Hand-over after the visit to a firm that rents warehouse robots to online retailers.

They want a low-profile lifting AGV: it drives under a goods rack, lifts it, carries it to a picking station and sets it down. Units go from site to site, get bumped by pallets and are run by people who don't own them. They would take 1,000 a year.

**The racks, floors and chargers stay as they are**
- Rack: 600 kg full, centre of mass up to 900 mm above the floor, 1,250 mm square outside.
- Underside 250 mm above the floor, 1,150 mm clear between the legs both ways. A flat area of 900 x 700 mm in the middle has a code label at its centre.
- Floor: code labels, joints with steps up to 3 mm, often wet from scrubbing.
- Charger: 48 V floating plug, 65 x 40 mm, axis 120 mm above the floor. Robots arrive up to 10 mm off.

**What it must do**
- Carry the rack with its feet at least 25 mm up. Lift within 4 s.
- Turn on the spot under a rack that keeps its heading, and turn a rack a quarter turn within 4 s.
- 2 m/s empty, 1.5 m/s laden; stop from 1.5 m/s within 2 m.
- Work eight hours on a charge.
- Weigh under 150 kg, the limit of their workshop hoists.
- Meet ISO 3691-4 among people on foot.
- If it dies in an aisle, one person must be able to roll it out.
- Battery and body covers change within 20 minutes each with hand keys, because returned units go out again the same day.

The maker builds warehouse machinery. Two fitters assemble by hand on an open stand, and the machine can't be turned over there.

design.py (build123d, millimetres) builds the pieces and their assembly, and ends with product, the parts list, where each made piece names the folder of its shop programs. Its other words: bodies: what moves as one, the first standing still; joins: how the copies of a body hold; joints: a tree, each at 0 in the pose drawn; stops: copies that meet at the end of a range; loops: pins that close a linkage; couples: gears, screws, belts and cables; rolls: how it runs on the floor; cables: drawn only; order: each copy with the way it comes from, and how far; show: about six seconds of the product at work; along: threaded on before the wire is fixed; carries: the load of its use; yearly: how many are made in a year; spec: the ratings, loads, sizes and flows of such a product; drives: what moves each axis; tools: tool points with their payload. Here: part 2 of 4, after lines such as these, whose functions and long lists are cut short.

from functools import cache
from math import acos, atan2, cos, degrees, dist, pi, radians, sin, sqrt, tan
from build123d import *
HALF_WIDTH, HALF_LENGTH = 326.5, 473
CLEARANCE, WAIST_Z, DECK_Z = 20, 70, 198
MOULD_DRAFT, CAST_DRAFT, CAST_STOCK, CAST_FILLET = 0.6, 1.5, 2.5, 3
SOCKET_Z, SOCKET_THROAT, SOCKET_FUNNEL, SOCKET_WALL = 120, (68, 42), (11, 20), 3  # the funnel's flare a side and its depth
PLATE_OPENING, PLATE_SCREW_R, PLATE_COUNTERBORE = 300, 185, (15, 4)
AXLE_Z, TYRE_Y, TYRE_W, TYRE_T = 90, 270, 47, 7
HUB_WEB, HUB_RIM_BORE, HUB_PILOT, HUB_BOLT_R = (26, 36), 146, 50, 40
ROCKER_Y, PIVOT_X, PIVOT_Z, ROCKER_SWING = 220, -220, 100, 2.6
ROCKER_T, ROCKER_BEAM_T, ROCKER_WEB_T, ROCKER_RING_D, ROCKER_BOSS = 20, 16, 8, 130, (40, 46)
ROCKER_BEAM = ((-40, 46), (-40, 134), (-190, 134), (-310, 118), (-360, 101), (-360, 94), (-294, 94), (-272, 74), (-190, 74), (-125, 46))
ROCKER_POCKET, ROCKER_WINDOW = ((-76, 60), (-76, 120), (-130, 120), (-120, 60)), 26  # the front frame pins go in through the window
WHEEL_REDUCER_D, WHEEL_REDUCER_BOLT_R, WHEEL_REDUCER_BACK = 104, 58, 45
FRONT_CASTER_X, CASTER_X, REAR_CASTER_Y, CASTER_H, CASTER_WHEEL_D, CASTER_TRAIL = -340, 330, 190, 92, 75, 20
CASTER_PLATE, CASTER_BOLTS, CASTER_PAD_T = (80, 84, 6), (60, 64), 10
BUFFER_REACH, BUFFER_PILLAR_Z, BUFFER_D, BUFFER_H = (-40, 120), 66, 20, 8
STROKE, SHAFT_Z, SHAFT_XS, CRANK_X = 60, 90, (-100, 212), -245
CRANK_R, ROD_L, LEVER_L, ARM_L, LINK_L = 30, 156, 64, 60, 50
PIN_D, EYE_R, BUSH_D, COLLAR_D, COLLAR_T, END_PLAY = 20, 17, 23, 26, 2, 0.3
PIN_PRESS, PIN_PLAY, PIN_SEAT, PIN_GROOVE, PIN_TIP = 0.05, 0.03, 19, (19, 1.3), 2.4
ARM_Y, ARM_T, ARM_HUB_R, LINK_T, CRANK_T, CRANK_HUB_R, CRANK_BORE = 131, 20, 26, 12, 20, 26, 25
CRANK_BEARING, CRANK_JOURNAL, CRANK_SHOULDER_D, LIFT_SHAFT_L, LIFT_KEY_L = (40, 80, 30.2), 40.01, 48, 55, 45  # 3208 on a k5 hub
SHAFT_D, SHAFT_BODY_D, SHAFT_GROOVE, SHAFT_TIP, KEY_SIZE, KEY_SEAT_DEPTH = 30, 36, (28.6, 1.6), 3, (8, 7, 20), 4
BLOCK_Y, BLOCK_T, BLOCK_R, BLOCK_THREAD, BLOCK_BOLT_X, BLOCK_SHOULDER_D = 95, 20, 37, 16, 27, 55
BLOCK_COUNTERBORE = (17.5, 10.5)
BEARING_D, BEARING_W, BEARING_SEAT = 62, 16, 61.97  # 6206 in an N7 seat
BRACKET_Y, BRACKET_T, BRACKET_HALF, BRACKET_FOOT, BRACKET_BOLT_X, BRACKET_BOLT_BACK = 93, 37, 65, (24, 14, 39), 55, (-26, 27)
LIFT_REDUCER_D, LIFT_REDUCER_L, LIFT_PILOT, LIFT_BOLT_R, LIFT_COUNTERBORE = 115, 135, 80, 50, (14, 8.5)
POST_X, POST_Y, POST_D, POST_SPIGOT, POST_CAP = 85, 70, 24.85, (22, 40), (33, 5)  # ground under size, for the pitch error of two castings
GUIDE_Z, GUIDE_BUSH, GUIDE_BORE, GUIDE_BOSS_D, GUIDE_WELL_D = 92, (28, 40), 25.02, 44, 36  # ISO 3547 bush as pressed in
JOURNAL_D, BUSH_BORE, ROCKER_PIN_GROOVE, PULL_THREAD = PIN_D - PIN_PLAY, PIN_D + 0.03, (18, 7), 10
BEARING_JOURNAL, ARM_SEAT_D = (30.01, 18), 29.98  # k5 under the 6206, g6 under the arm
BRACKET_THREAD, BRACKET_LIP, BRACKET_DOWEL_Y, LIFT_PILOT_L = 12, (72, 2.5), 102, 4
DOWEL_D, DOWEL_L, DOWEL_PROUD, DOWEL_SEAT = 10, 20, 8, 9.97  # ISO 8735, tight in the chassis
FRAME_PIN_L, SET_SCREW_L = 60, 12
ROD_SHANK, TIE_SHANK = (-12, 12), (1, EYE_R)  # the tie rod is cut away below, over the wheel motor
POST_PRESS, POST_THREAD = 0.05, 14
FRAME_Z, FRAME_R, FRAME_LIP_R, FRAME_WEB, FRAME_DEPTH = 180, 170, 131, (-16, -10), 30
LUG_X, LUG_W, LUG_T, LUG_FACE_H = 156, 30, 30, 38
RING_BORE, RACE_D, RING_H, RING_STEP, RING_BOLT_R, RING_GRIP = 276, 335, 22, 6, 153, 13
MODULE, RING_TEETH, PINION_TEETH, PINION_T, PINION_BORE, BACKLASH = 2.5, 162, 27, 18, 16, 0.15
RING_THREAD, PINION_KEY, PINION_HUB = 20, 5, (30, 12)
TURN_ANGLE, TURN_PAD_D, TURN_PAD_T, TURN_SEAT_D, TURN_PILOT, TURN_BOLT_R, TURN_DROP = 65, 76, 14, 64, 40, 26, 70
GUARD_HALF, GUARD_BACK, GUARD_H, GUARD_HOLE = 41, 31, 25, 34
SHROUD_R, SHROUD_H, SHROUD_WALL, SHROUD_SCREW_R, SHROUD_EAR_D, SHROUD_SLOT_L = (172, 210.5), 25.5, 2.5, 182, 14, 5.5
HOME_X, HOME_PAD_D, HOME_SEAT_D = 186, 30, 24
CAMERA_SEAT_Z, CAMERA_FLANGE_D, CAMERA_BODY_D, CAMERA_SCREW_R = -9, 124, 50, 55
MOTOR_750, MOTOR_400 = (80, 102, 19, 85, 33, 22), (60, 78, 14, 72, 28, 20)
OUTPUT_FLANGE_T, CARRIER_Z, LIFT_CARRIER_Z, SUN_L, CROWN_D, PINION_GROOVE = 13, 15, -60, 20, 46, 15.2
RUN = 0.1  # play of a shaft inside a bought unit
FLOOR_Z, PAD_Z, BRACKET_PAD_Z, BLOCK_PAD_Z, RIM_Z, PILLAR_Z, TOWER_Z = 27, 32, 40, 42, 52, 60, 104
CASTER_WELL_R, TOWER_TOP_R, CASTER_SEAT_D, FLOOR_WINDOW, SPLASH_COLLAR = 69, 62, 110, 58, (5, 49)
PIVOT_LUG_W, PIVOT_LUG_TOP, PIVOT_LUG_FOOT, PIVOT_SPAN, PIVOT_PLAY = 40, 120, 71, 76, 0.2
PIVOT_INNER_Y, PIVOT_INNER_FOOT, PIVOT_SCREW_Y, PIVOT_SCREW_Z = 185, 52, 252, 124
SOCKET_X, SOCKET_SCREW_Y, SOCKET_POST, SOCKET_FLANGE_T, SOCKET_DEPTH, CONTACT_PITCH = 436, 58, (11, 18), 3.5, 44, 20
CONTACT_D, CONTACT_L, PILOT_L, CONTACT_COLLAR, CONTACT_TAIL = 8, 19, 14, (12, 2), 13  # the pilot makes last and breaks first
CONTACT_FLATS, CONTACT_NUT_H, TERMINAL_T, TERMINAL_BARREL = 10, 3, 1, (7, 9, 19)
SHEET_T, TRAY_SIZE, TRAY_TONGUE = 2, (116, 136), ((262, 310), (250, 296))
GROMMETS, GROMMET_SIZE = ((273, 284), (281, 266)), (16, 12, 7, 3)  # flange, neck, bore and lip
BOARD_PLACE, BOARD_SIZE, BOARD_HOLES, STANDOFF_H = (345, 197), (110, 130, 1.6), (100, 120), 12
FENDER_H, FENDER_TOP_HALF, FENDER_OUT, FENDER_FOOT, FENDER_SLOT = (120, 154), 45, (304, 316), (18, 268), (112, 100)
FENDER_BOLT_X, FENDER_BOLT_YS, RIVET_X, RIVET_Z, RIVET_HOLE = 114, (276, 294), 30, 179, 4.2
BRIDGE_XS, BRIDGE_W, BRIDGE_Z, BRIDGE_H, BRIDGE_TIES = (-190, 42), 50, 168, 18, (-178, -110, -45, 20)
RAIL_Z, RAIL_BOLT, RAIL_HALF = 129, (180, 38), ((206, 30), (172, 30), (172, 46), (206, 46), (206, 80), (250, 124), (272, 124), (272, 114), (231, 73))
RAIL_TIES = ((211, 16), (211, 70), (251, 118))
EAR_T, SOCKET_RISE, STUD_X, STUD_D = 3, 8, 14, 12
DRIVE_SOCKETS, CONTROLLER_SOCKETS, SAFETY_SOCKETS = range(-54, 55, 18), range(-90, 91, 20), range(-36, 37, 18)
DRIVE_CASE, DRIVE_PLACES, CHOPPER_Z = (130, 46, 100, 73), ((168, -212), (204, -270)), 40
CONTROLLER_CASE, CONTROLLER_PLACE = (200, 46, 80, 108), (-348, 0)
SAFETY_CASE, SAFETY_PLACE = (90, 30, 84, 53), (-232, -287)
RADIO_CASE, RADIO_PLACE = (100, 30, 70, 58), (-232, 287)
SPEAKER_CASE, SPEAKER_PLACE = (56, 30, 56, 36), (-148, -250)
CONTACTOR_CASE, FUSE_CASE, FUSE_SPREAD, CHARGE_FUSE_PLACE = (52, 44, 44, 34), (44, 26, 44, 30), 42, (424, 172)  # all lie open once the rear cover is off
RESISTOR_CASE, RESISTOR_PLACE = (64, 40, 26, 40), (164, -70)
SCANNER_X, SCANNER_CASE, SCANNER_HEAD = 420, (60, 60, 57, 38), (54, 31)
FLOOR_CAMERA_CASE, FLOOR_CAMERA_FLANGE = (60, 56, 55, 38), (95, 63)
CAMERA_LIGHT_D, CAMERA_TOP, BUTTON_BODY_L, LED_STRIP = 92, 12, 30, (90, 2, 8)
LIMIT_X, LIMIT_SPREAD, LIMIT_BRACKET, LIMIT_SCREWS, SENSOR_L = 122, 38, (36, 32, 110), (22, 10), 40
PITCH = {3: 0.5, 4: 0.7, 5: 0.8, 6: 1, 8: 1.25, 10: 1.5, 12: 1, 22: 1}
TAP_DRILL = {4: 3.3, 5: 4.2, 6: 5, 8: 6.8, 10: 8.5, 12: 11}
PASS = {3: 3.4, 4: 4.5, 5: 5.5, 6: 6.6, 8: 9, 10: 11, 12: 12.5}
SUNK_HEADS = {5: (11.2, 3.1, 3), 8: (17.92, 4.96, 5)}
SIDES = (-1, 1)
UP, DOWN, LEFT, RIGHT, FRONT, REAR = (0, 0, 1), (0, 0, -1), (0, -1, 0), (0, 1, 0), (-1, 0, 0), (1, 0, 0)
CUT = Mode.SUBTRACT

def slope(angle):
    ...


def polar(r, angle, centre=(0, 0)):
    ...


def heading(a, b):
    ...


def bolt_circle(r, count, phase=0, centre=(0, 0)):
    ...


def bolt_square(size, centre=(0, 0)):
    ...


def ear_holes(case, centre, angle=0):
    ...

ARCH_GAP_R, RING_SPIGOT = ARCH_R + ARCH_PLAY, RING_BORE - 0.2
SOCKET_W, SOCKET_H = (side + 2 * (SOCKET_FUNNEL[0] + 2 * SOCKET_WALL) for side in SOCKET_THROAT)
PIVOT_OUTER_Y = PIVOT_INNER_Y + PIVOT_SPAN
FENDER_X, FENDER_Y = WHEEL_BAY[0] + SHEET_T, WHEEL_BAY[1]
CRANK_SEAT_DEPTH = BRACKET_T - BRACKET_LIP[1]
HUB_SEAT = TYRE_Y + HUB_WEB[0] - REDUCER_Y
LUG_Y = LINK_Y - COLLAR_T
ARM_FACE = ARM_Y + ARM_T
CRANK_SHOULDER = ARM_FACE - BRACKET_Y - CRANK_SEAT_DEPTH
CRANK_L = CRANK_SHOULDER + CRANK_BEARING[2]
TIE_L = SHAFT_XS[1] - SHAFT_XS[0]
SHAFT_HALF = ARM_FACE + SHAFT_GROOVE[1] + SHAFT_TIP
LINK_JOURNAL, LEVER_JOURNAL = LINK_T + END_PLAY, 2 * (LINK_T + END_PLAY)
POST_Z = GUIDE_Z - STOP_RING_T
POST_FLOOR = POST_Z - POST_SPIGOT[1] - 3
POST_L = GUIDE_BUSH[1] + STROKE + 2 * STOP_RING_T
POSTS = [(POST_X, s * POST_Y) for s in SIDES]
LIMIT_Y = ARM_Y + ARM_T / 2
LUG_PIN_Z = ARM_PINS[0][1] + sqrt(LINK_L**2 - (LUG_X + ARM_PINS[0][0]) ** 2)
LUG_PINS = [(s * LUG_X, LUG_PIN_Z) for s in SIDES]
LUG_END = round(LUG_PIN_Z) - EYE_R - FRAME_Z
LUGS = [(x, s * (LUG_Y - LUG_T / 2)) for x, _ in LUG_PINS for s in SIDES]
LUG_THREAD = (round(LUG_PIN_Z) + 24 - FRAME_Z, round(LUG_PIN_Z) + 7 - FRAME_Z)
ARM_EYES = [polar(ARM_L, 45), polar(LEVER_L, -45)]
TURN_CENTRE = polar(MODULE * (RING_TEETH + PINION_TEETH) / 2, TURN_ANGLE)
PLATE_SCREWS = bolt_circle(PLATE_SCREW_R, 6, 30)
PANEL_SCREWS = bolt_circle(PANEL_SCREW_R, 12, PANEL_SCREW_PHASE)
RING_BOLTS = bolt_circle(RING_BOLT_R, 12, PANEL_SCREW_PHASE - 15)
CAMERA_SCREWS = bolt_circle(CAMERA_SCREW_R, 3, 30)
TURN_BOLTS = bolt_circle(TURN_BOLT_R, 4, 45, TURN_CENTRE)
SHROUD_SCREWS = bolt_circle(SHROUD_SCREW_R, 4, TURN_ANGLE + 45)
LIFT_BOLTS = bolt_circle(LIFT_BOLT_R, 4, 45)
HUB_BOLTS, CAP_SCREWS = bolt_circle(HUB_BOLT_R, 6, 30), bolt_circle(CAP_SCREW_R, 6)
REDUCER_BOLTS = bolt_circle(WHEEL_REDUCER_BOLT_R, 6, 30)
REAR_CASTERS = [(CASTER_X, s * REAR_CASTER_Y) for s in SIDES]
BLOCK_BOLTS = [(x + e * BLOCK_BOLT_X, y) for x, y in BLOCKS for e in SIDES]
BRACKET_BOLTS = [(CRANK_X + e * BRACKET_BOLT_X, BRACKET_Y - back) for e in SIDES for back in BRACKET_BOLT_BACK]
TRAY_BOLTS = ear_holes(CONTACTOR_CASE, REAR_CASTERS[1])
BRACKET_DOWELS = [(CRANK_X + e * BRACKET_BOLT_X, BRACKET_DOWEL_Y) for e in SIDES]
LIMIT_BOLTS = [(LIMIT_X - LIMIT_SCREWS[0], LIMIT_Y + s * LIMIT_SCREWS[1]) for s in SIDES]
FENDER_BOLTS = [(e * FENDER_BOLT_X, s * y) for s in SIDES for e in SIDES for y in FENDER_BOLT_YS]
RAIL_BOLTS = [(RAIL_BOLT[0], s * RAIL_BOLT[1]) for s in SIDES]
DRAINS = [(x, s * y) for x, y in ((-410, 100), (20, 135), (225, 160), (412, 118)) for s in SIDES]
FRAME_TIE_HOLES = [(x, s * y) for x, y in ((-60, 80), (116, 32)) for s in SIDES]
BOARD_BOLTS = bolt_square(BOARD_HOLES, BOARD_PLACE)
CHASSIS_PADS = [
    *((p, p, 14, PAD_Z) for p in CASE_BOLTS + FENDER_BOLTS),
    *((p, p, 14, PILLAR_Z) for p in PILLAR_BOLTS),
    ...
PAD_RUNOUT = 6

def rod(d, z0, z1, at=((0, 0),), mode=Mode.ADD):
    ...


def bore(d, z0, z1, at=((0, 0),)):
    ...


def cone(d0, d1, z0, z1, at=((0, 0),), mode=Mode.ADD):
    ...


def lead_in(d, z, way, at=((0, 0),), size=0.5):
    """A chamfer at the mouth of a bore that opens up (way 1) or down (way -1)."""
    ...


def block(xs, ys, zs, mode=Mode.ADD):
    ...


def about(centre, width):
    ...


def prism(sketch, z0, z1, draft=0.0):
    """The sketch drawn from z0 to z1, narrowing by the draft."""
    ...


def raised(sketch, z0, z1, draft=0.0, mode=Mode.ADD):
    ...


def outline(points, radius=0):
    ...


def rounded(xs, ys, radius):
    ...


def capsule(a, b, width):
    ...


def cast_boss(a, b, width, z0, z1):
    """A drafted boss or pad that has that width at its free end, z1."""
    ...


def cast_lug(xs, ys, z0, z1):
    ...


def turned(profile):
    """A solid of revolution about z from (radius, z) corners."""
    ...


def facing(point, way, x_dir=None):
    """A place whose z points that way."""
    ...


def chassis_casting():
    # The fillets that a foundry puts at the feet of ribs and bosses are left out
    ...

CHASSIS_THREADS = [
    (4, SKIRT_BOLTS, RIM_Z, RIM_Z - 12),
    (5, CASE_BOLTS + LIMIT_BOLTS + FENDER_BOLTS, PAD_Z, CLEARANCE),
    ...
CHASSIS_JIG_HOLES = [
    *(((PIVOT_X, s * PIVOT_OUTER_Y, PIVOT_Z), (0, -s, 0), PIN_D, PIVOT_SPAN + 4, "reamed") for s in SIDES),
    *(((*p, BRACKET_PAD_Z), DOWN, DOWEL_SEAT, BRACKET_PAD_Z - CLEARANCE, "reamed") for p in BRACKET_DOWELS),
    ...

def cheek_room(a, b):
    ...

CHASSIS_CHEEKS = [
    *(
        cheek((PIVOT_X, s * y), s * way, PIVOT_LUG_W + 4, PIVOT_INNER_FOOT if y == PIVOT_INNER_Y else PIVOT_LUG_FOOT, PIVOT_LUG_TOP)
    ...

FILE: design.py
def drilled(d, z0, z1, at):
    return [Solid.make_cylinder(d / 2, z1 - z0, Plane((x, y, z0))) for x, y in at]


def tapped(size, top, bottom, at):
    """Threads from top down to bottom, with their drilled holes three pitches deeper."""
    return drilled(size, bottom, top, at) + drilled(TAP_DRILL[size], bottom - 3 * PITCH[size], bottom, at)


def dowel_holes(at):
    """Reamed blind holes from z = 0 down, for the free end of a dowel."""
    depth = DOWEL_PROUD + 1
    return drilled(DOWEL_D, -depth, 0, at) + drilled(DOWEL_D - 0.3, -depth - 1, -depth, at)


def make_chassis():
    with BuildPart() as chassis:
        add(chassis_casting())
        add([
            *(prism(capsule(a, b, width + PAD_RUNOUT), z, DECK_Z) for a, b, width, z in CHASSIS_PADS),
            *(prism(cheek_room(a, b), low, high) for a, b, low, high in CHASSIS_CHEEKS),
            *drilled(2 * TOWER_TOP_R + PAD_RUNOUT, TOWER_Z, DECK_Z, REAR_CASTERS),
            *drilled(CASTER_SEAT_D, CLEARANCE, CASTER_H, REAR_CASTERS),
        ], mode=CUT)
        add([
            *(hole for size, places, top, bottom in CHASSIS_THREADS for hole in tapped(size, top, bottom, places)),
            *(Solid.make_cylinder(d / 2, depth, Plane(mouth, z_dir=way)) for mouth, way, d, depth, _ in CHASSIS_JIG_HOLES),
            *(Solid.make_cone(d / 2 + 0.5, d / 2, 0.5, Plane(mouth, z_dir=way)) for mouth, way, d, _, kind in CHASSIS_JIG_HOLES if "reamed" in kind),
            *drilled(POST_SPIGOT[0], POST_FLOOR, POST_Z, POSTS),
            *drilled(POST_SPIGOT[0] - 0.3, POST_FLOOR - 1, POST_FLOOR, POSTS),
            *drilled(PASS[6], CLEARANCE, FLOOR_Z, DRAINS),
            *drilled(PASS[8], CLEARANCE, BRACKET_PAD_Z, BRACKET_BOLTS),
            *drilled(PASS[10], CLEARANCE, BLOCK_PAD_Z, BLOCK_BOLTS),
            *drilled(BLOCK_COUNTERBORE[0], CLEARANCE, CLEARANCE + BLOCK_COUNTERBORE[1], BLOCK_BOLTS),
        ], mode=CUT)
        lead_in(POST_SPIGOT[0], POST_Z, 1, POSTS)
        lead_in(PASS[8], CLEARANCE, -1, BRACKET_BOLTS, (SUNK_HEADS[8][0] - PASS[8]) / 2)
    return chassis.part


def from_axle(points):
    return [(x, z - AXLE_Z) for x, z in points]


ROCKER_PIVOT, ROCKER_SEAT = (PIVOT_X, PIVOT_Z - AXLE_Z), CASTER_H - AXLE_Z
ROCKER_STOP_XS = about(PIVOT_X + BUFFER_REACH[0] - 2, BUFFER_D + 12)
ROCKER_STOP = round(BUFFER_PILLAR_Z + BUFFER_H + (BUFFER_D / 2 - BUFFER_REACH[0]) * slope(ROCKER_SWING), 1) - AXLE_Z


@cache
def rocker_casting():
    """About the wheel's axle, with y up; both faces are alike, so one casting serves left and right."""
    pad = rounded(about(FRONT_CASTER_X, CASTER_PLATE[0] + 2), (ROCKER_SEAT - 3.5, ROCKER_SEAT + CASTER_PAD_T + 1), 2.5)
    with BuildPart(mode=Mode.PRIVATE) as casting:
        raised(outline(from_axle(ROCKER_BEAM), 3), 0, ROCKER_BEAM_T / 2, CAST_DRAFT)
        raised(outline(from_axle(ROCKER_POCKET), 7), ROCKER_BEAM_T / 2, ROCKER_WEB_T / 2, 30, CUT)
        fillet(casting.edges().filter_by(Plane.XY).filter_by_position(Axis.Z, *about(ROCKER_WEB_T / 2, 0.1)), CAST_FILLET)
        raised(capsule((0, 0), (0, 0), ROCKER_RING_D), 0, ROCKER_T / 2 + CAST_STOCK, CAST_DRAFT)
        raised(capsule(ROCKER_PIVOT, ROCKER_PIVOT, ROCKER_BOSS[0] - 1), 0, ROCKER_BOSS[1] / 2 + CAST_STOCK, CAST_DRAFT)
        raised(pad, 0, CASTER_PLATE[1] / 2, CAST_DRAFT)
        cored = WHEEL_REDUCER_D - 2 * CAST_STOCK
        cone(cored - 1, cored, 0, ROCKER_T / 2 + CAST_STOCK, mode=CUT)
        cone(ROCKER_WINDOW - 1, ROCKER_WINDOW, 0, ROCKER_BEAM_T / 2, from_axle(LUG_PINS[:1]), CUT)
        mirror(about=Plane.XY)
    return casting.part


def make_rocker():
    with BuildPart() as rocker:
        add(rocker_casting())
        for s in SIDES:
            bore(ROCKER_RING_D + 4, *sorted((s * ROCKER_T / 2, s * ROCKER_T)))
            bore(ROCKER_BOSS[0] + 4, *sorted((s * ROCKER_BOSS[1] / 2, s * ROCKER_BOSS[1])), [ROCKER_PIVOT])
            lead_in(WHEEL_REDUCER_D, s * ROCKER_T / 2, s)
            lead_in(BUSH_D, s * ROCKER_BOSS[1] / 2, s, [ROCKER_PIVOT])
        bore(WHEEL_REDUCER_D, *about(0, ROCKER_T))
        bore(6, *about(0, ROCKER_T), REDUCER_BOLTS)
        bore(BUSH_D, *about(0, ROCKER_BOSS[1]), [ROCKER_PIVOT])
        block(about(FRONT_CASTER_X, CASTER_PLATE[0] + 4), (ROCKER_SEAT - 10, ROCKER_SEAT), about(0, 2 * CASTER_PLATE[1]), CUT)
        block(ROCKER_STOP_XS, (ROCKER_STOP - 10, ROCKER_STOP), about(0, 2 * ROCKER_T), CUT)
        with Locations(facing((FRONT_CASTER_X, ROCKER_SEAT, 0), (0, 1, 0))):
            bore(8, 0, 2 * CASTER_PAD_T, bolt_square(CASTER_BOLTS))
    return rocker.part


def grooved_end(d, z):
    """The profile of a pin's end from its circlip groove on (DIN 471)."""
    root, top = PIN_GROOVE[0] / 2, z + PIN_GROOVE[1]
    return [(d / 2, z), (root, z), (root, top), (d / 2, top), (d / 2, top + PIN_TIP - 0.8), (d / 2 - 0.8, top + PIN_TIP), (0, top + PIN_TIP)]


ROCKER_PIN, FRAME_PIN = (PIVOT_SPAN, PIVOT_OUTER_Y - PIVOT_SCREW_Y), (FRAME_PIN_L, FRAME_PIN_L / 2)


def necked_pin(length, neck):
    """With z = 0 on its outer end. A set screw bears in the groove; the thread takes a fitting rod or a puller."""
    r, root, (z0, z1) = JOURNAL_D / 2, ROCKER_PIN_GROOVE[0] / 2, about(-neck, ROCKER_PIN_GROOVE[1])
    with BuildPart() as pin:
        turned([(0, -length), (r - 0.8, -length), (r, 0.8 - length), (r, z0), (root, z0), (root, z1), (r, z1), (r, -0.8), (r - 0.8, 0), (0, 0)])
        add(tapped(6, 0, -PULL_THREAD, [(0, 0)]), mode=CUT)
    return pin.part


def make_rocker_pin():
    return necked_pin(*ROCKER_PIN)


def make_frame_pin():
    return necked_pin(*FRAME_PIN)


# Lift
BRACKET_BASE = BRACKET_PAD_Z - SHAFT_Z


@cache
def bracket_casting():
    """About the crank's axis, with y up and z toward the crank from the reducer's face."""
    low, foot_w, foot_h, foot_l = BRACKET_BASE - 4, *BRACKET_FOOT
    with BuildSketch(mode=Mode.PRIVATE) as wall:
        Circle(BRACKET_HALF)
        add(rounded(about(0, 2 * BRACKET_HALF), (-2 * BRACKET_HALF, 0), 0))
        add(rounded(about(0, 3 * BRACKET_HALF), (low, SHAFT_Z), 0), mode=Mode.INTERSECT)
    with BuildPart(mode=Mode.PRIVATE) as casting:
        raised(wall.sketch, BRACKET_T, -foot_l, 1.1)
        with BuildSketch(mode=Mode.PRIVATE) as cradle:
            Circle(LIFT_REDUCER_D / 2 + 3)
            Rectangle(2 * (BRACKET_HALF - foot_w), SHAFT_Z, align=(Align.CENTER, Align.MAX))
        raised(cradle.sketch, -foot_l, -CAST_STOCK, 1.1, CUT)
        fillet([e for e in casting.edges().filter_by(Plane.XY).filter_by_position(Axis.Z, *about(-CAST_STOCK, 0.1)) if e.center().Y > BRACKET_BASE], 2)
        cored = BRACKET_LIP[0] - 2 * CAST_STOCK
        cone(cored + 2, cored, -CAST_STOCK, BRACKET_T, mode=CUT)
        extrude(Plane.ZY * outline([(-CAST_STOCK, SHAFT_Z), (-CAST_STOCK, 15), (-foot_l, BRACKET_BASE + 2 * foot_h), (-foot_l, SHAFT_Z)]), SHAFT_Z, both=True, mode=CUT)
    return casting.part


def make_lift_bracket():
    """One bore seats the crank's bearing against a lip and pilots the reducer, which shuts the bearing in."""
    with BuildPart() as bracket:
        add(bracket_casting())
        block(about(0, 3 * BRACKET_HALF), (-SHAFT_Z, BRACKET_BASE), about(0, 3 * BRACKET_HALF), CUT)
        bore(LIFT_REDUCER_D + 1, -2 * CAST_STOCK, 0)
        bore(LIFT_PILOT, 0, CRANK_SEAT_DEPTH)
        bore(BRACKET_LIP[0], 0, BRACKET_T)
        lead_in(LIFT_PILOT, 0, -1)
        bore(PASS[8], 0, BRACKET_T, LIFT_BOLTS)
        bore(LIFT_COUNTERBORE[0], BRACKET_T - LIFT_COUNTERBORE[1], BRACKET_T, LIFT_BOLTS)
        with Locations(facing((0, BRACKET_BASE, 0), (0, -1, 0))):
            add(tapped(8, 0, -BRACKET_THREAD, [(e * BRACKET_BOLT_X, -back) for e in SIDES for back in BRACKET_BOLT_BACK]), mode=CUT)
            dowels = [(x - CRANK_X, y - BRACKET_Y) for x, y in BRACKET_DOWELS]
            add(dowel_holes(dowels), mode=CUT)
            lead_in(DOWEL_D, 0, 1, dowels)
    return bracket.part


def tapered_bar(a, ra, b, rb):
    """Two eyes and the straight flanks between them."""
    flare = degrees(acos((ra - rb) / dist(a, b)))
    way = heading(a, b)
    with BuildSketch(mode=Mode.PRIVATE) as shape:
        with BuildLine():
            ThreePointArc(polar(ra, way + flare, a), polar(ra, way + 180, a), polar(ra, way - flare, a))
            Line(polar(ra, way - flare, a), polar(rb, way - flare, b))
            ThreePointArc(polar(rb, way - flare, b), polar(rb, way, b), polar(rb, way + flare, b))
            Line(polar(rb, way + flare, b), polar(ra, way + flare, a))
        make_face()
    return shape.sketch


def reamed(d, thickness, at):
    bore(d, 0, thickness, at)
    lead_in(d, thickness, 1, at)
    lead_in(d, 0, -1, at)


def keyway_top(shaft_d):
    """From the axis to the floor of a hub's keyway, DIN 6885."""
    return shaft_d / 2 + (3.3 if shaft_d > 22 else 2.3)


def crank_outline():
    return tapered_bar((0, 0), CRANK_HUB_R, (-CRANK_R, 0), EYE_R)


def make_crank():
    """Its hub runs in a bearing of the bracket, which takes the rod's force; the reducer's keyed shaft only turns it."""
    with BuildPart() as crank:
        raised(crank_outline(), 0, CRANK_T)
        rod(CRANK_SHOULDER_D, CRANK_T, CRANK_SHOULDER)
        rod(CRANK_JOURNAL, CRANK_SHOULDER, CRANK_L)
        chamfer(crank.edges().sort_by(Axis.Z)[-1], 0.5)
        reamed(CRANK_BORE, CRANK_L, [(0, 0)])
        bore(PIN_D, 0, CRANK_T + 0.5, [(-CRANK_R, 0)])
        lead_in(PIN_D, 0, -1, [(-CRANK_R, 0)])
        block((0, keyway_top(CRANK_BORE)), about(0, KEY_SIZE[0]), (0, CRANK_L), CUT)
        with Locations(facing((0, 0, CRANK_T / 2), (1, 0, 0))):
            bore(6, 0, CRANK_HUB_R)
    return crank.part


def arm_outline():
    with BuildSketch(mode=Mode.PRIVATE) as shape:
        for eye in ARM_EYES:
            add(tapered_bar((0, 0), ARM_HUB_R, eye, EYE_R))
        fillet(shape.vertices().sort_by_distance((ARM_HUB_R, 0, 0))[0], 10)
    return shape.sketch


def make_lift_arm():
    with BuildPart() as arm:
        raised(arm_outline(), 0, ARM_T)
        reamed(SHAFT_D, ARM_T, [(0, 0)])
        reamed(PIN_D, ARM_T, ARM_EYES)
        block((0, keyway_top(SHAFT_D)), about(0, KEY_SIZE[0]), (0, ARM_T), CUT)
    return arm.part


def link_outline(length, shank=None):
    """A bar with an eye at each end; between the eyes it may narrow to the shank's two edges."""
    with BuildSketch(mode=Mode.PRIVATE) as shape:
        add(capsule((0, 0), (length, 0), 2 * EYE_R))
        for edge, s in zip(shank or (), SIDES):
            if abs(edge) < EYE_R:
                add(rounded((0, length), (edge, s * 2 * EYE_R), 0), mode=CUT)
                with Locations((0, 0), (length, 0)):
                    Circle(EYE_R)
                fillet([v for v in shape.vertices() if abs(v.Y - edge) < 0.01 and 0 < v.X < length], 8)
    return shape.sketch


def link_bar(length, shank=None):
    with BuildPart() as bar:
        raised(link_outline(length, shank), 0, LINK_T)
        reamed(BUSH_D, LINK_T, [(0, 0), (length, 0)])
    return bar.part


def make_lift_link():
    return link_bar(LINK_L)


def make_connecting_rod():
    return link_bar(ROD_L, ROD_SHANK)


def make_tie_rod():
    return link_bar(TIE_L, TIE_SHANK)

def collar_pin(journal):
    seat, run = (PIN_D + PIN_PRESS) / 2, JOURNAL_D
    with BuildPart() as pin:
        turned([(0, -PIN_SEAT), (seat - 0.8, -PIN_SEAT), (seat, 0.8 - PIN_SEAT), (seat, 0), (COLLAR_D / 2, 0), (COLLAR_D / 2, COLLAR_T), (run / 2, COLLAR_T),
                *grooved_end(run, COLLAR_T + journal)])
    return pin.part


def make_link_pin():
    return collar_pin(LINK_JOURNAL)


def make_lever_pin():
    return collar_pin(LEVER_JOURNAL)


def tube(outside, inside, length):
    with BuildPart() as ring:
        rod(outside, 0, length)
        bore(inside, 0, length)
    return ring.part


SPACER_SIZE = (COLLAR_D, PIN_D + 0.2, LINK_T)
SLEEVE_SIZE = (SHAFT_BODY_D, SHAFT_D + 0.2, ARM_Y - BLOCK_Y - BEARING_W)


def make_rod_spacer():
    return tube(*SPACER_SIZE)


def make_shaft_sleeve():
    return tube(*SLEEVE_SIZE)


def make_cross_shaft():
    seat, root, groove_end = ARM_SEAT_D / 2, SHAFT_GROOVE[0] / 2, ARM_FACE + SHAFT_GROOVE[1]
    journal, journal_end = BEARING_JOURNAL[0] / 2, BLOCK_Y + BEARING_JOURNAL[1]
    half = [(SHAFT_BODY_D / 2, BLOCK_Y), (journal, BLOCK_Y), (journal, journal_end), (seat, journal_end), (seat, ARM_FACE), (root, ARM_FACE), (root, groove_end),
            (seat, groove_end), (seat, SHAFT_HALF - 1), (seat - 1, SHAFT_HALF), (0, SHAFT_HALF)]
    with BuildPart() as shaft:
        turned([(r, -z) for r, z in half[::-1]] + half)
        for s in SIDES:
            keyseat = capsule((0, s * ARM_Y), (0, s * (SHAFT_HALF + 10)), KEY_SIZE[0])
            extrude(Plane.YZ.offset(SHAFT_D / 2 - KEY_SEAT_DEPTH) * keyseat, 2 * KEY_SEAT_DEPTH, dir=(1, 0, 0), mode=CUT)
    return shaft.part


BLOCK_BASE = BLOCK_PAD_Z - SHAFT_Z


def block_outline(stock=0):
    with BuildSketch(mode=Mode.PRIVATE) as shape:
        Circle(BLOCK_R)
        add(rounded(about(0, 2 * BLOCK_R), (BLOCK_BASE - stock, 0), 0))
    return shape.sketch


def make_bearing_block():
    with BuildPart() as housing:
        raised(block_outline(), 0, BLOCK_T)
        bore(BEARING_SEAT, 0, BEARING_W)
        lead_in(BEARING_SEAT, 0, -1)
        bore(BLOCK_SHOULDER_D, 0, BLOCK_T)
        with Locations(facing((0, BLOCK_BASE, BLOCK_T / 2), (0, -1, 0))):
            add(tapped(10, 0, -BLOCK_THREAD, [(e * BLOCK_BOLT_X, 0) for e in SIDES]) + dowel_holes([(0, 0)]), mode=CUT)
            lead_in(DOWEL_D, 0, 1)
    return housing.part


def make_guide_post():
    spigot, r = (POST_SPIGOT[0] + POST_PRESS) / 2, POST_D / 2
    with BuildPart() as post:
        turned([(0, -POST_SPIGOT[1]), (spigot - 1, -POST_SPIGOT[1]), (spigot, 1 - POST_SPIGOT[1]), (spigot, 0), (r, 0), (r, POST_L - 1), (r - 1, POST_L), (0, POST_L)])
        add(tapped(5, POST_L, POST_L - POST_THREAD, [(0, 0)]), mode=CUT)
    return post.part


def make_post_cap():
    with BuildPart() as cap:
        rod(POST_CAP[0], 0, POST_CAP[1])
        bore(PASS[5], 0, POST_CAP[1])
        lead_in(PASS[5], POST_CAP[1], 1, size=(SUNK_HEADS[5][0] - PASS[5]) / 2)
    return cap.part


HOME = (HOME_X, 0)


@cache
def frame_casting():
    """With z = 0 on the slewing ring's seat. It parts at the top of its web."""
    # The fillets that a foundry puts at the feet of ribs and lugs are left out
    under, parting = FRAME_WEB
    rib_y = LUG_Y - LUG_T / 2
    with BuildSketch(mode=Mode.PRIVATE) as deck:
        Circle(FRAME_R)
        add(capsule(polar(FRAME_LIP_R, TURN_ANGLE), TURN_CENTRE, TURN_PAD_D))
        add(capsule((FRAME_LIP_R, 0), HOME, HOME_PAD_D))
    ears = [capsule(polar(RING_BOLT_R, heading((0, 0), p)), p, SHROUD_EAR_D) for p in SHROUD_SCREWS]
    with BuildSketch(mode=Mode.PRIVATE) as web:
        add(deck.sketch)
        add(rounded(about(0, 2 * LUG_X + LUG_W + 6), about(0, 2 * LUG_Y + 10), 5))
    with BuildPart(mode=Mode.PRIVATE) as casting:
        raised(deck.sketch + ears, parting, CAST_STOCK, CAST_DRAFT)
        raised(deck.sketch + ears, parting, parting - 1, CAST_DRAFT)
        cone(2 * FRAME_LIP_R - 2, 2 * FRAME_LIP_R, parting, CAST_STOCK, mode=CUT)
        raised(web.sketch, parting, under, CAST_DRAFT)
        turned([(RING_BOLT_R - 11, under), (RING_BOLT_R - 9, -FRAME_DEPTH), (RING_BOLT_R + 9, -FRAME_DEPTH), (RING_BOLT_R + 11, under)])
        add([
            cast_boss((0, 0), (0, 0), CAMERA_FLANGE_D, parting, CAMERA_SEAT_Z + CAST_STOCK),
            *(cast_boss((-LUG_X, s * rib_y), (LUG_X, s * rib_y), 10, under, -FRAME_DEPTH - 2) for s in SIDES),
            *(cast_boss((s * LUG_X, -rib_y), (s * LUG_X, rib_y), 10, under, -FRAME_DEPTH - 2) for s in SIDES),
            *(cast_lug(about(x, LUG_W), about(y, LUG_T + 4), under, LUG_END) for x, y in LUGS),
            *(cast_boss((POST_X, s * POST_Y), (POST_X, s * (rib_y - 10)), 26, under, -FRAME_DEPTH) for s in SIDES),
            *(cast_boss(post, post, GUIDE_BOSS_D, under, GUIDE_Z - FRAME_Z - CAST_STOCK) for post in POSTS),
        ])
        for d, places in ((CAMERA_BODY_D + 4, [(0, 0)]), (40, [polar(98, angle) for angle in (0, 163, 197)])):
            cone(d + 1, d, under, parting, places, CUT)
            cone(d, d + 1, parting, 0, places, CUT)
    return casting.part


def make_lift_frame():
    guide = GUIDE_Z - FRAME_Z
    with BuildPart() as frame:
        add(frame_casting())
        with BuildSketch():
            Circle(2 * FRAME_R)
            Circle(RING_SPIGOT / 2, mode=CUT)
        extrude(amount=2 * CAST_STOCK, mode=CUT)
        bore(CAMERA_FLANGE_D + PAD_RUNOUT, CAMERA_SEAT_Z, 0)
        add(tapped(8, 0, -RING_THREAD, RING_BOLTS), mode=CUT)
        bore(4, FRAME_WEB[0], 0, CAMERA_SCREWS + SHROUD_SCREWS)
        bore(PASS[6], LUG_THREAD[0], FRAME_WEB[1], LUGS)
        add(tapped(6, *LUG_THREAD, LUGS), mode=CUT)
        bore(PASS[6], *FRAME_WEB, FRAME_TIE_HOLES)
        bore(GUIDE_BOSS_D + PAD_RUNOUT, guide - 2 * CAST_STOCK, guide, POSTS)
        bore(GUIDE_BUSH[0], guide, 0, POSTS)
        lead_in(GUIDE_BUSH[0], guide, -1, POSTS)
        bore(GUIDE_WELL_D, guide + GUIDE_BUSH[1], 0, POSTS)
        bore(TURN_SEAT_D, -FRAME_DEPTH, -TURN_PAD_T, [TURN_CENTRE])
        bore(TURN_PILOT, -TURN_PAD_T, 0, [TURN_CENTRE])
        lead_in(TURN_PILOT, -TURN_PAD_T, -1, [TURN_CENTRE])
        bore(PASS[5], -TURN_PAD_T, 0, TURN_BOLTS)
        bore(HOME_SEAT_D, -FRAME_DEPTH, -TURN_PAD_T, [HOME])
        bore(12, -TURN_PAD_T, 0, [HOME])
        for x, y in LUGS:
            for s in SIDES:
                block(about(x, 2 * LUG_W), about(y + s * (LUG_T / 2 + 3), 6), (LUG_END, LUG_END + LUG_FACE_H), CUT)
            with Locations(facing((x, y, LUG_PIN_Z - FRAME_Z), LEFT)):
                bore(PIN_D, *about(0, LUG_T))
                lead_in(PIN_D, LUG_T / 2, 1)
    return frame.part


# Turntable
def gear_outline(teeth):
    """Involute teeth of 20 degrees, one of them on +x."""
    pitch_r = MODULE * teeth / 2
    base_r, root_r, tip_r = pitch_r * cos(radians(20)), pitch_r - 1.25 * MODULE, pitch_r + MODULE
    start_r = max(base_r + 0.3, root_r + 0.6)

    def half(r):
        pressure = acos(base_r / r)
        return degrees((pi * MODULE / 2 - BACKLASH) / (2 * pitch_r) + slope(20) - radians(20) - tan(pressure) + pressure)

    foot = half(start_r) + degrees(0.55 / root_r)
    edges = []
    for k in range(teeth):
        middle = 360 * k / teeth
        for s in SIDES:
            edges.append(Edge.make_three_point_arc(*[polar(r, middle + s * half(r)) for r in (start_r, pitch_r, tip_r)]))
            edges.append(Edge.make_line(polar(start_r, middle + s * half(start_r)), polar(root_r, middle + s * foot)))
        edges.append(Edge.make_line(polar(tip_r, middle - half(tip_r)), polar(tip_r, middle + half(tip_r))))
        edges.append(Edge.make_line(polar(root_r, middle + foot), polar(root_r, middle + 360 / teeth - foot)))
    return Face(Wire(edges))


def make_pinion():
    length = PINION_HUB[1] + PINION_T
    with BuildPart() as pinion:
        raised(gear_outline(PINION_TEETH), PINION_HUB[1], length)
        rod(PINION_HUB[0], 0, PINION_HUB[1])
        reamed(PINION_BORE, length, [(0, 0)])
        block((0, keyway_top(PINION_BORE)), about(0, PINION_KEY), (0, length), CUT)
    return pinion.part


def make_gear_shroud():
    """Rides on the lift frame and covers the ring's teeth from outside and below; its ends, on +x, meet the pinion guard."""
    (inner, outer), lean = SHROUD_R, SHROUD_H * slope(MOULD_DRAFT)
    wall = outer - SHROUD_WALL
    with BuildPart() as shroud:
        turned([(inner, 0), (outer, 0), (outer - lean, SHROUD_H), (wall + lean, SHROUD_H), (wall, SHROUD_WALL), (inner + 0.1, SHROUD_WALL)])
        raised(rounded((0, 2 * outer), about(0, 2 * GUARD_HALF + SHEET_T + 1.5), 0), SHROUD_H + 1, -1, MOULD_DRAFT, CUT)
        with Locations(Rot(0, 0, -TURN_ANGLE)):
            bore(PASS[12] + 1.5, 0, SHROUD_WALL, [HOME])
        with BuildSketch():  # radial slots keep a large or small shroud centred on the ring
            with PolarLocations(SHROUD_SCREW_R, len(SHROUD_SCREWS), heading((0, 0), SHROUD_SCREWS[0]) - TURN_ANGLE):
                SlotOverall(SHROUD_SLOT_L, PASS[4])
        extrude(amount=SHROUD_WALL, mode=CUT)
    return shroud.part


# Brackets, charging socket and board
def bent_strip(middle_line):
    """The section of a sheet bent along that middle line, with an inside radius of one thickness."""
    with BuildSketch(mode=Mode.PRIVATE) as section:
        with BuildLine():
            FilletPolyline(*middle_line, radius=1.5 * SHEET_T)
        trace(line_width=SHEET_T)
    return section.sketch


STANDOFF_D = 4.2


def tray_outline():
    """Two grommets in its tongue grip the fixed ends of the turn motor's rolling loops."""
    tongue = rounded(*TRAY_TONGUE, 6)
    with BuildSketch(mode=Mode.PRIVATE) as shape:
        RectangleRounded(*TRAY_SIZE, 6)
        with Locations((-BOARD_PLACE[0], -BOARD_PLACE[1])):
            add(tongue)
            for size, places in ((PASS[5], TRAY_BOLTS), (STANDOFF_D, BOARD_BOLTS), (GROMMET_SIZE[1], GROMMETS)):
                with Locations(*places):
                    Circle(size / 2, mode=CUT)
    return shape.sketch


def make_board_tray():
    with BuildPart() as tray:
        raised(tray_outline(), 0, SHEET_T)
    return tray.part


GUARD_FLANGE, GUARD_SCREWS = GUARD_HALF - 2 * SHEET_T, bolt_circle(TURN_BOLT_R, 4, 45 - TURN_ANGLE)


def make_pinion_guard():
    """Keeps fingers out of the mesh while the lift is up; its open side, -x, meets the gear ring."""
    low = SHEET_T / 2
    with BuildPart() as guard:
        sides = bent_strip([(-GUARD_HALF, GUARD_H), (-GUARD_HALF, low), (GUARD_HALF, low), (GUARD_HALF, GUARD_H)])
        extrude(Plane.YZ.offset(-GUARD_BACK) * sides, GUARD_BACK + GUARD_FLANGE, dir=REAR)
        extrude(Plane.XZ * bent_strip([(0, low), (GUARD_HALF, low), (GUARD_HALF, GUARD_H)]), GUARD_FLANGE, both=True)
        bore(GUARD_HOLE, 0, SHEET_T)
        bore(PASS[5], 0, SHEET_T, GUARD_SCREWS)
    return guard.part


def make_sensor_bracket():
    width, foot, height = LIMIT_BRACKET
    with BuildPart() as bracket:
        extrude(Plane.XZ * bent_strip([(-foot, SHEET_T / 2), (SHEET_T / 2, SHEET_T / 2), (SHEET_T / 2, height)]), width / 2, both=True)
        bore(PASS[5], 0, SHEET_T, [(x - LIMIT_X, y - LIMIT_Y) for x, y in LIMIT_BOLTS])
        with Locations(Plane.YZ):
            bore(PASS[12], 0, SHEET_T, [(0, SHAFT_Z - PAD_Z + e * LIMIT_SPREAD) for e in SIDES])
    return bracket.part


def fender_wall():
    """The wheel guard's wall seen from outside, with z = 0 on its feet; the slot lets the reducer rock."""
    (end, top), (slot, centre) = FENDER_H, FENDER_SLOT
    half = [(2 * FENDER_X, 0), (2 * FENDER_X, end), (FENDER_X - 4 * SHEET_T, end), (FENDER_TOP_HALF, top)]
    with BuildSketch(mode=Mode.PRIVATE) as shape:
        add(outline(half + [(-x, z) for x, z in half[::-1]]))
        add(capsule((0, -slot), (0, centre - PAD_Z), slot), mode=CUT)
        with Locations(*[(e * RIVET_X, RIVET_Z - PAD_Z) for e in SIDES]):
            Circle(RIVET_HOLE / 2, mode=CUT)
    return shape.sketch


FENDER_NOTCH = RIM_Z + 3 - PAD_Z


def make_wheel_guard():
    """Closes the wheel's bay on three sides against what the tyre throws; its ends reach over the chassis's rim."""
    low, (foot, foot_y) = SHEET_T / 2, FENDER_FOOT
    with BuildPart() as guard:
        half = [(FENDER_X, FENDER_OUT[1]), (FENDER_X, FENDER_Y + low)]
        extrude(bent_strip(half + [(-x, y) for x, y in half[::-1]]), FENDER_H[1], dir=UP)
        block(about(0, 4 * FENDER_X), (FENDER_Y, FENDER_OUT[1]), (0, 3 * SHEET_T), CUT)
        block(about(0, 4 * FENDER_X), FENDER_OUT, (0, FENDER_NOTCH), CUT)
        extrude(Plane.XZ * fender_wall(), HALF_WIDTH, dir=RIGHT, mode=Mode.INTERSECT)
        for e in SIDES:
            section = bent_strip([(e * FENDER_X, 3 * SHEET_T), (e * FENDER_X, low), (e * (FENDER_X + foot), low)])
            extrude(Plane.XZ.offset(-foot_y) * section, FENDER_OUT[0] - foot_y, dir=RIGHT)
        bore(PASS[5], 0, SHEET_T, FENDER_BOLTS[4:])
    return guard.part


def tie_slots():
    return [capsule(*((end, y) for end in about(x, 4)), 3) for x in BRIDGE_TIES for y in (12 - BRIDGE_W / 2, 0, BRIDGE_W / 2 - 12)]


def make_cable_bridge():
    """A trough riveted to the wheel guard, which carries the harness over the wheel reducer; cable ties pass through its slots."""
    half, low = (BRIDGE_W - SHEET_T) / 2, SHEET_T / 2
    with BuildPart() as bridge:
        section = bent_strip([(-half, BRIDGE_H), (-half, low), (half, low), (half, BRIDGE_H)])
        extrude(Plane.YZ.offset(BRIDGE_XS[0]) * section, BRIDGE_XS[1] - BRIDGE_XS[0], dir=REAR)
        for slot in tie_slots():
            raised(slot, 0, SHEET_T, mode=CUT)
        with Locations(Plane.XZ):
            bore(RIVET_HOLE, -BRIDGE_W, BRIDGE_W, [(e * RIVET_X, RIVET_Z - BRIDGE_Z) for e in SIDES])
    return bridge.part


def rail_outline():
    with BuildSketch(mode=Mode.PRIVATE) as shape:
        add(outline([*RAIL_HALF, *((x, -y) for x, y in RAIL_HALF[::-1])], 3))
        with Locations(*RAIL_BOLTS, *((x, s * y) for x, y in RAIL_TIES for s in SIDES)):
            Circle(PASS[5] / 2, mode=CUT)
    return shape.sketch


def make_cable_rail():
    """Carries the harness across the rear shaft, and holds it between the battery and the lift arms."""
    with BuildPart() as rail:
        raised(rail_outline(), 0, SHEET_T)
    return rail.part


CONTACTS = [(k * CONTACT_PITCH, 0) for k in (-1, 0, 1)]


def socket_section(grow, z):
    """The throat's outline, grown by so much a side, at that height."""
    return Pos(0, 0, z) * rounded(*(about(0, side + 2 * grow) for side in SOCKET_THROAT), 4 + grow / 4).face()


@cache
def socket_coring():
    """The room between throat and outer wall, open to the back."""
    flare, neck = SOCKET_FUNNEL[0], SOCKET_DEPTH - SOCKET_FUNNEL[1]
    with BuildPart(mode=Mode.PRIVATE) as room:
        loft([socket_section(flare + SOCKET_WALL, 0), socket_section(flare + SOCKET_WALL - 0.5, SOCKET_DEPTH - SOCKET_WALL)])
        loft([socket_section(*at) for at in ((SOCKET_WALL - 0.5, 0), (SOCKET_WALL, neck), (SOCKET_WALL + flare - 0.5, SOCKET_DEPTH))], ruled=True, mode=CUT)
    return room.part


def make_socket_housing():
    """Its funnel catches the charger's floating plug and lines it up before the contacts meet; two ribs keep these from turning."""
    flare, neck = SOCKET_FUNNEL[0], SOCKET_DEPTH - SOCKET_FUNNEL[1]
    with BuildPart() as housing:
        raised(rounded(about(0, 2 * SOCKET_SCREW_Y + 20), about(0, SOCKET_H + 4), 6), 0, SOCKET_FLANGE_T, 1)
        raised(rounded(about(0, SOCKET_W), about(0, SOCKET_H), 8), SOCKET_FLANGE_T, SOCKET_DEPTH, MOULD_DRAFT)
        loft([socket_section(*at) for at in ((-0.3, SOCKET_FLANGE_T), (0, neck), (flare, SOCKET_DEPTH))], ruled=True, mode=CUT)
        add(socket_coring(), mode=CUT)
        bore(PASS[5], 0, SOCKET_FLANGE_T, [(s * SOCKET_SCREW_Y, 0) for s in SIDES])
        bore(6.2, 0, SOCKET_FLANGE_T, CONTACTS)
        for s in SIDES:
            block(about(0, 2 * CONTACT_PITCH + CONTACT_FLATS), about(s * (CONTACT_FLATS / 2 + 1.2), 2), (0, SOCKET_FLANGE_T + CONTACT_COLLAR[1]))
    return housing.part


def socket_pin(length):
    r, collar_r, collar_t = CONTACT_D / 2, CONTACT_COLLAR[0] / 2, CONTACT_COLLAR[1]
    with BuildPart() as pin:
        turned([(0, -CONTACT_TAIL), (2.3, -CONTACT_TAIL), (3, 0.7 - CONTACT_TAIL), (3, 0), (collar_r, 0), (collar_r, collar_t), (r, collar_t),
                (r, length - 3), (r - 1.5, length), (0, length)])
        block(about(0, 4 * collar_r), about(0, CONTACT_FLATS), (-CONTACT_TAIL, length), Mode.INTERSECT)
    return pin.part


def make_contact_pin():
    return socket_pin(CONTACT_L)


def make_pilot_pin():
    return socket_pin(PILOT_L)


def make_power_board():
    with BuildPart() as board:
        block(about(0, BOARD_SIZE[0]), about(0, BOARD_SIZE[1]), (0, BOARD_SIZE[2]))
        bore(3.2, 0, BOARD_SIZE[2], bolt_square(BOARD_HOLES))
    return board.part


# Bought gearmotors: a motor's z = 0 is its flange, a reducer's its mounting face, and sockets lie toward +x
def motor_case(motor, z0, z1):
    block(about(0, motor[0]), about(0, motor[0]), (z0, z1))
    rod(motor[1], z0, z1, mode=Mode.INTERSECT)
    bore(motor[2] + RUN, z0, z1)


def make_stator(motor):
    size, length = motor[0], motor[3]
    with BuildPart() as stator:
        motor_case(motor, -length, 0)
        bore(0.55 * size + 1, 11 - length, -11)
        block((size / 2, size / 2 + 10), about(0, 22), (2 - length, 20 - length))
    return stator.part


def make_rotor(motor, reach):
    with BuildPart() as rotor:
        rod(motor[2], 6 - sum(motor[3:]), reach)
        rod(0.55 * motor[0], 11 + RUN - motor[3], -11 - RUN)
        rod(0.7 * motor[0], -motor[3] - 8, -motor[3] - 3)
    return rotor.part


def make_brake(motor):
    with BuildPart() as brake:
        motor_case(motor, -motor[3] - motor[4], -motor[3])
        bore(0.7 * motor[0] + 2, -motor[3] - 8.3, -motor[3])
    return brake.part


def make_encoder(motor):
    end = -sum(motor[3:])
    with BuildPart() as encoder:
        rod(motor[0] - 12, end, end + motor[5])
        chamfer(encoder.edges().sort_by(Axis.Z)[0], 3)
        block((0, motor[0] / 2 + 2), about(0, 22), (end + 6, end + 18))
        bore(motor[2] + RUN, end + 5, end + motor[5])
    return encoder.part


def make_wheel_reducer():
    nose = HUB_SEAT - OUTPUT_FLANGE_T - 1
    with BuildPart() as case:
        rod(WHEEL_REDUCER_D - RUN, -WHEEL_REDUCER_BACK, nose)
        chamfer(case.edges().filter_by(GeomType.CIRCLE), 1)
        rod(ROCKER_RING_D - 2, 0, 10)
        bore(PASS[6], 0, 10, REDUCER_BOLTS)
        bore(80 + RUN, CARRIER_Z - RUN, nose)
        bore(MOTOR_750[2] + RUN, -WHEEL_REDUCER_BACK, nose)
    return case.part


def make_wheel_output():
    with BuildPart() as output:
        rod(HUB_PILOT - 0.04, HUB_SEAT, HUB_SEAT + 7)
        chamfer(output.edges().sort_by(Axis.Z)[-1], 1)
        rod(96, HUB_SEAT - OUTPUT_FLANGE_T, HUB_SEAT)
        rod(80, CARRIER_Z, HUB_SEAT)
        bore(MOTOR_750[2] + 4 * RUN, CARRIER_Z, CARRIER_Z + SUN_L + 1)
        bore(8, HUB_SEAT - OUTPUT_FLANGE_T, HUB_SEAT, HUB_BOLTS)
    return output.part


def make_lift_reducer():
    with BuildPart() as case:
        rod(LIFT_REDUCER_D, -LIFT_REDUCER_L, 0)
        chamfer(case.edges().filter_by(GeomType.CIRCLE), 1)
        rod(LIFT_PILOT - 0.04, 0, LIFT_PILOT_L)
        bore(BRACKET_LIP[0] - 4, LIFT_PILOT_L - 1, LIFT_PILOT_L)
        bore(8, -18, 0, LIFT_BOLTS)
        bore(40 + RUN, LIFT_CARRIER_Z - RUN, LIFT_PILOT_L)
        bore(MOTOR_750[2] + RUN, -LIFT_REDUCER_L, 0)
    return case.part


def make_lift_output():
    with BuildPart() as output:
        rod(CRANK_BORE - 0.02, 0, LIFT_SHAFT_L)
        chamfer(output.edges().sort_by(Axis.Z)[-1], 1)
        rod(40, LIFT_CARRIER_Z, LIFT_PILOT_L - 1)
        bore(MOTOR_750[2] + 4 * RUN, LIFT_CARRIER_Z, LIFT_CARRIER_Z + SUN_L + 1)
        block((0, keyway_top(CRANK_BORE) - 0.3), about(0, KEY_SIZE[0] - 0.02), (LIFT_SHAFT_L - LIFT_KEY_L - 2, LIFT_SHAFT_L - 2))
    return output.part


def make_turn_reducer():
    size = MOTOR_400[0]
    with BuildPart() as case:
        block(about(0, size), about(0, size), about(-TURN_DROP, size))
        chamfer(case.edges().filter_by(Axis.X), 4)
        rod(size - 1, -TURN_DROP, 0)
        rod(TURN_PILOT - 0.04, 0, 5)
        bore(5, -14, 0, bolt_circle(TURN_BOLT_R, 4, 45))
        bore(20 + RUN, -TURN_DROP, 5)
        bore(CROWN_D + 1, -TURN_DROP, 15 - TURN_DROP)
        with Locations(facing((0, 0, -TURN_DROP), (1, 0, 0))):
            bore(MOTOR_400[2] + RUN, -1, size)
    return case.part


def make_turn_output():
    seat = TURN_PAD_T + RING_STEP - PINION_HUB[1]
    top, r, root = seat + PINION_HUB[1] + PINION_T, PINION_BORE / 2 - 0.01, PINION_GROOVE / 2
    with BuildPart() as output:
        turned([(0, 8 - TURN_DROP), (10, 8 - TURN_DROP), (10, seat), (r, seat), (r, top), (root, top), (root, top + 1.1), (r, top + 1.1), (r, top + 2), (r - 0.5, top + 2.5), (0, top + 2.5)])
        rod(CROWN_D, MOTOR_400[2] / 2 + RUN - TURN_DROP, 14 - TURN_DROP)
        block((0, keyway_top(PINION_BORE) - 0.3), about(0, PINION_KEY - 0.02), (seat + 1, top - 1))
    return output.part


def make_slewing_inner():
    race = RACE_D / 2
    with BuildPart() as ring:
        turned([(RING_BORE / 2 + 1, 0), (race, 0), (race, 10), (race + 4, 14), (race, 18), (race, RING_H), (RING_BORE / 2, RING_H), (RING_BORE / 2, 1)])
        bore(PASS[8], 0, RING_H, RING_BOLTS)
        bore(14, RING_GRIP, RING_H, RING_BOLTS)
        bore(4, RING_H - 10, RING_H, PANEL_SCREWS)
    return ring.part


def make_slewing_gear():
    race, top = RACE_D / 2 + RUN, RING_STEP + RING_H
    with BuildPart() as ring:
        raised(gear_outline(RING_TEETH), RING_STEP, RING_STEP + PINION_T)
        bore(2 * PLATE_SCREW_R + 18, 0, top)
        turned([(race, RING_STEP), (PLATE_SCREW_R + 12, RING_STEP), (PLATE_SCREW_R + 12, top), (race, top), (race, 18), (race + 4, 14), (race, 10)])
        bore(8, top - 18, top, PLATE_SCREWS)
        bore(20, RING_STEP, RING_STEP + 8, [HOME])  # the home sensor's mark
    return ring.part


# Bought twin-wheel caster, standing on z = 0 about its swivel axis
def make_caster_plate():
    under = CASTER_H - CASTER_PLATE[2]
    with BuildPart() as plate:
        raised(rounded(about(0, CASTER_PLATE[0]), about(0, CASTER_PLATE[1]), 10), under, CASTER_H)
        rod(66, under - 5, under)
        bore(50 + RUN, under - 5, under + 2)
        bore(PASS[8], under, CASTER_H, bolt_square(CASTER_BOLTS))
    return plate.part


def make_caster_fork():
    under, axle = CASTER_H - CASTER_PLATE[2], (CASTER_TRAIL, CASTER_WHEEL_D / 2)
    with BuildPart() as fork:
        rod(62, CASTER_WHEEL_D + 1.5, under - 5.5)
        rod(50, under - 6, under + 2)
        extrude(Plane.XZ * outline([(-26, under - 7), (axle[0] - 14, axle[1] - 13), (axle[0] + 14, axle[1] - 13), (29, under - 7)], 2), 6, both=True)
        with Locations(Plane.XZ):
            bore(12 + RUN, -6, 6, [axle])
    return fork.part


def make_caster_wheel():
    r = CASTER_WHEEL_D / 2
    half = [(6, 6 + RUN), (12, 6 + RUN), (12, 7), (r - 2, 7), (r, 9), (r, 23), (r - 2, 25), (r - 9, 25), (r - 11, 21), (10, 21), (10, 25), (0, 25)]
    with BuildPart() as wheel:
        turned([(x, -z) for x, z in half[::-1]] + half)
    return wheel.part


# Bought electrical units
def flanged_case(case, sockets=()):
    """A case with a screw ear at each end and keyed sockets (x, y, length, width) on top."""
    length, width, height, half = case
    raised(rounded(about(0, length), about(0, width), 3), 0, height)
    raised(capsule((-half, 0), (half, 0), 14), 0, EAR_T)
    bore(PASS[5], 0, EAR_T, ear_holes(case, (0, 0)))
    for x, y, long, wide in sockets:
        block(about(x, long), about(y, wide), (height, height + SOCKET_RISE))
        block(about(x, 3), about(y + wide / 2, 2), (height, height + SOCKET_RISE))


def cooling_grooves(case, y, count):
    for k in range(count):
        block(about((k - (count - 1) / 2) * 10, 5), about(y, 12), (8, case[2]), CUT)


def make_servo_drive():
    with BuildPart() as drive:
        flanged_case(DRIVE_CASE, [(x, 0, 14, 22) for x in DRIVE_SOCKETS])
        cooling_grooves(DRIVE_CASE, -DRIVE_CASE[1] / 2, 12)
        block(about(DRIVE_SOCKETS[0], 14), (0, DRIVE_CASE[1] / 2 + SOCKET_RISE), about(CHOPPER_Z, 12))  # for the brake resistor
    return drive.part


def make_main_controller():
    with BuildPart() as controller:
        flanged_case(CONTROLLER_CASE, [(x, 0, 14, 22) for x in CONTROLLER_SOCKETS])
        cooling_grooves(CONTROLLER_CASE, -CONTROLLER_CASE[1] / 2, 18)
    return controller.part

def make_safety_controller():
    with BuildPart() as controller:
        flanged_case(SAFETY_CASE, [(x, 0, 14, 22) for x in SAFETY_SOCKETS])
    return controller.part


def make_radio():
    with BuildPart() as radio:
        flanged_case(RADIO_CASE, [(0, 0, 16, 14)])
        cone(11, 8, RADIO_CASE[2], RADIO_CASE[2] + 78, [(e * 40, 0) for e in SIDES])
    return radio.part


def make_speaker():
    with BuildPart() as speaker:
        flanged_case(SPEAKER_CASE, [(0, 0, 10, 8)])
        with Locations(facing((0, -SPEAKER_CASE[1] / 2, SPEAKER_CASE[2] / 2), (0, 1, 0))):
            cone(46, 14, 0, 8, mode=CUT)
    return speaker.part


def studded_case(case, sockets=()):
    """A case with two booted terminal studs on top."""
    with BuildPart() as holder:
        flanged_case(case, sockets)
        rod(STUD_D, case[2], case[2] + SOCKET_RISE, [(e * STUD_X, 0) for e in SIDES])
    return holder.part


def make_contactor():
    return studded_case(CONTACTOR_CASE, [(0, 0, 10, 10)])


def make_fuse_holder():
    return studded_case(FUSE_CASE)


def make_fuse_block():
    return studded_case(FUSE_CASE, [(0, 0, 10, 16)])


def make_brake_resistor():
    with BuildPart() as resistor:
        flanged_case(RESISTOR_CASE, [(-24, 0, 10, 14)])
        for k in range(5):
            block(about(9 * k - 10, 4), about(0, RESISTOR_CASE[1]), (RESISTOR_CASE[2] - 5, RESISTOR_CASE[2]), CUT)
    return resistor.part


def make_scanner():
    top = SCANNER_CASE[2]
    with BuildPart() as scanner:
        flanged_case(SCANNER_CASE)
        cone(SCANNER_HEAD[0], SCANNER_HEAD[0] - 8, top, top + SCANNER_HEAD[1])
        block(about(0, 14), (-SCANNER_CASE[1] / 2 - 12, 0), (top - 22, top - 8))
    return scanner.part


def make_floor_camera():
    with BuildPart() as camera:
        raised(rounded(*(about(0, side) for side in FLOOR_CAMERA_FLANGE), 3), 0, EAR_T)  # roofs the shaft over the window
        flanged_case(FLOOR_CAMERA_CASE)
        block((-FLOOR_CAMERA_CASE[0] / 2 - 4, 0), about(-16, 12), about(48, 12))
        cone(48, 30, 0, 24, mode=CUT)
        rod(16, 16, 24)
    return camera.part


def make_rack_camera():
    with BuildPart() as camera:
        rod(CAMERA_BODY_D, -32, 0)
        rod(CAMERA_FLANGE_D, 0, EAR_T)
        rod(CAMERA_LIGHT_D + 6, EAR_T, CAMERA_TOP)
        bore(CAMERA_LIGHT_D, CAMERA_TOP - 5, CAMERA_TOP)
        rod(30, 0, CAMERA_TOP)
        cone(12, 24, CAMERA_TOP - 4, CAMERA_TOP, mode=CUT)
        block((-CAMERA_BODY_D, 8 - CAMERA_BODY_D / 2), about(0, 14), (-32, -20), CUT)
        bore(PASS[4], 0, EAR_T, CAMERA_SCREWS)
    return camera.part


def make_ring_light():
    with BuildPart() as light:
        rod(CAMERA_LIGHT_D, CAMERA_TOP - 5, CAMERA_TOP - 3)
        bore(30, 0, CAMERA_TOP)
        cone(5, 3, CAMERA_TOP - 3, CAMERA_TOP - 1, bolt_circle(34, 16))
    return light.part
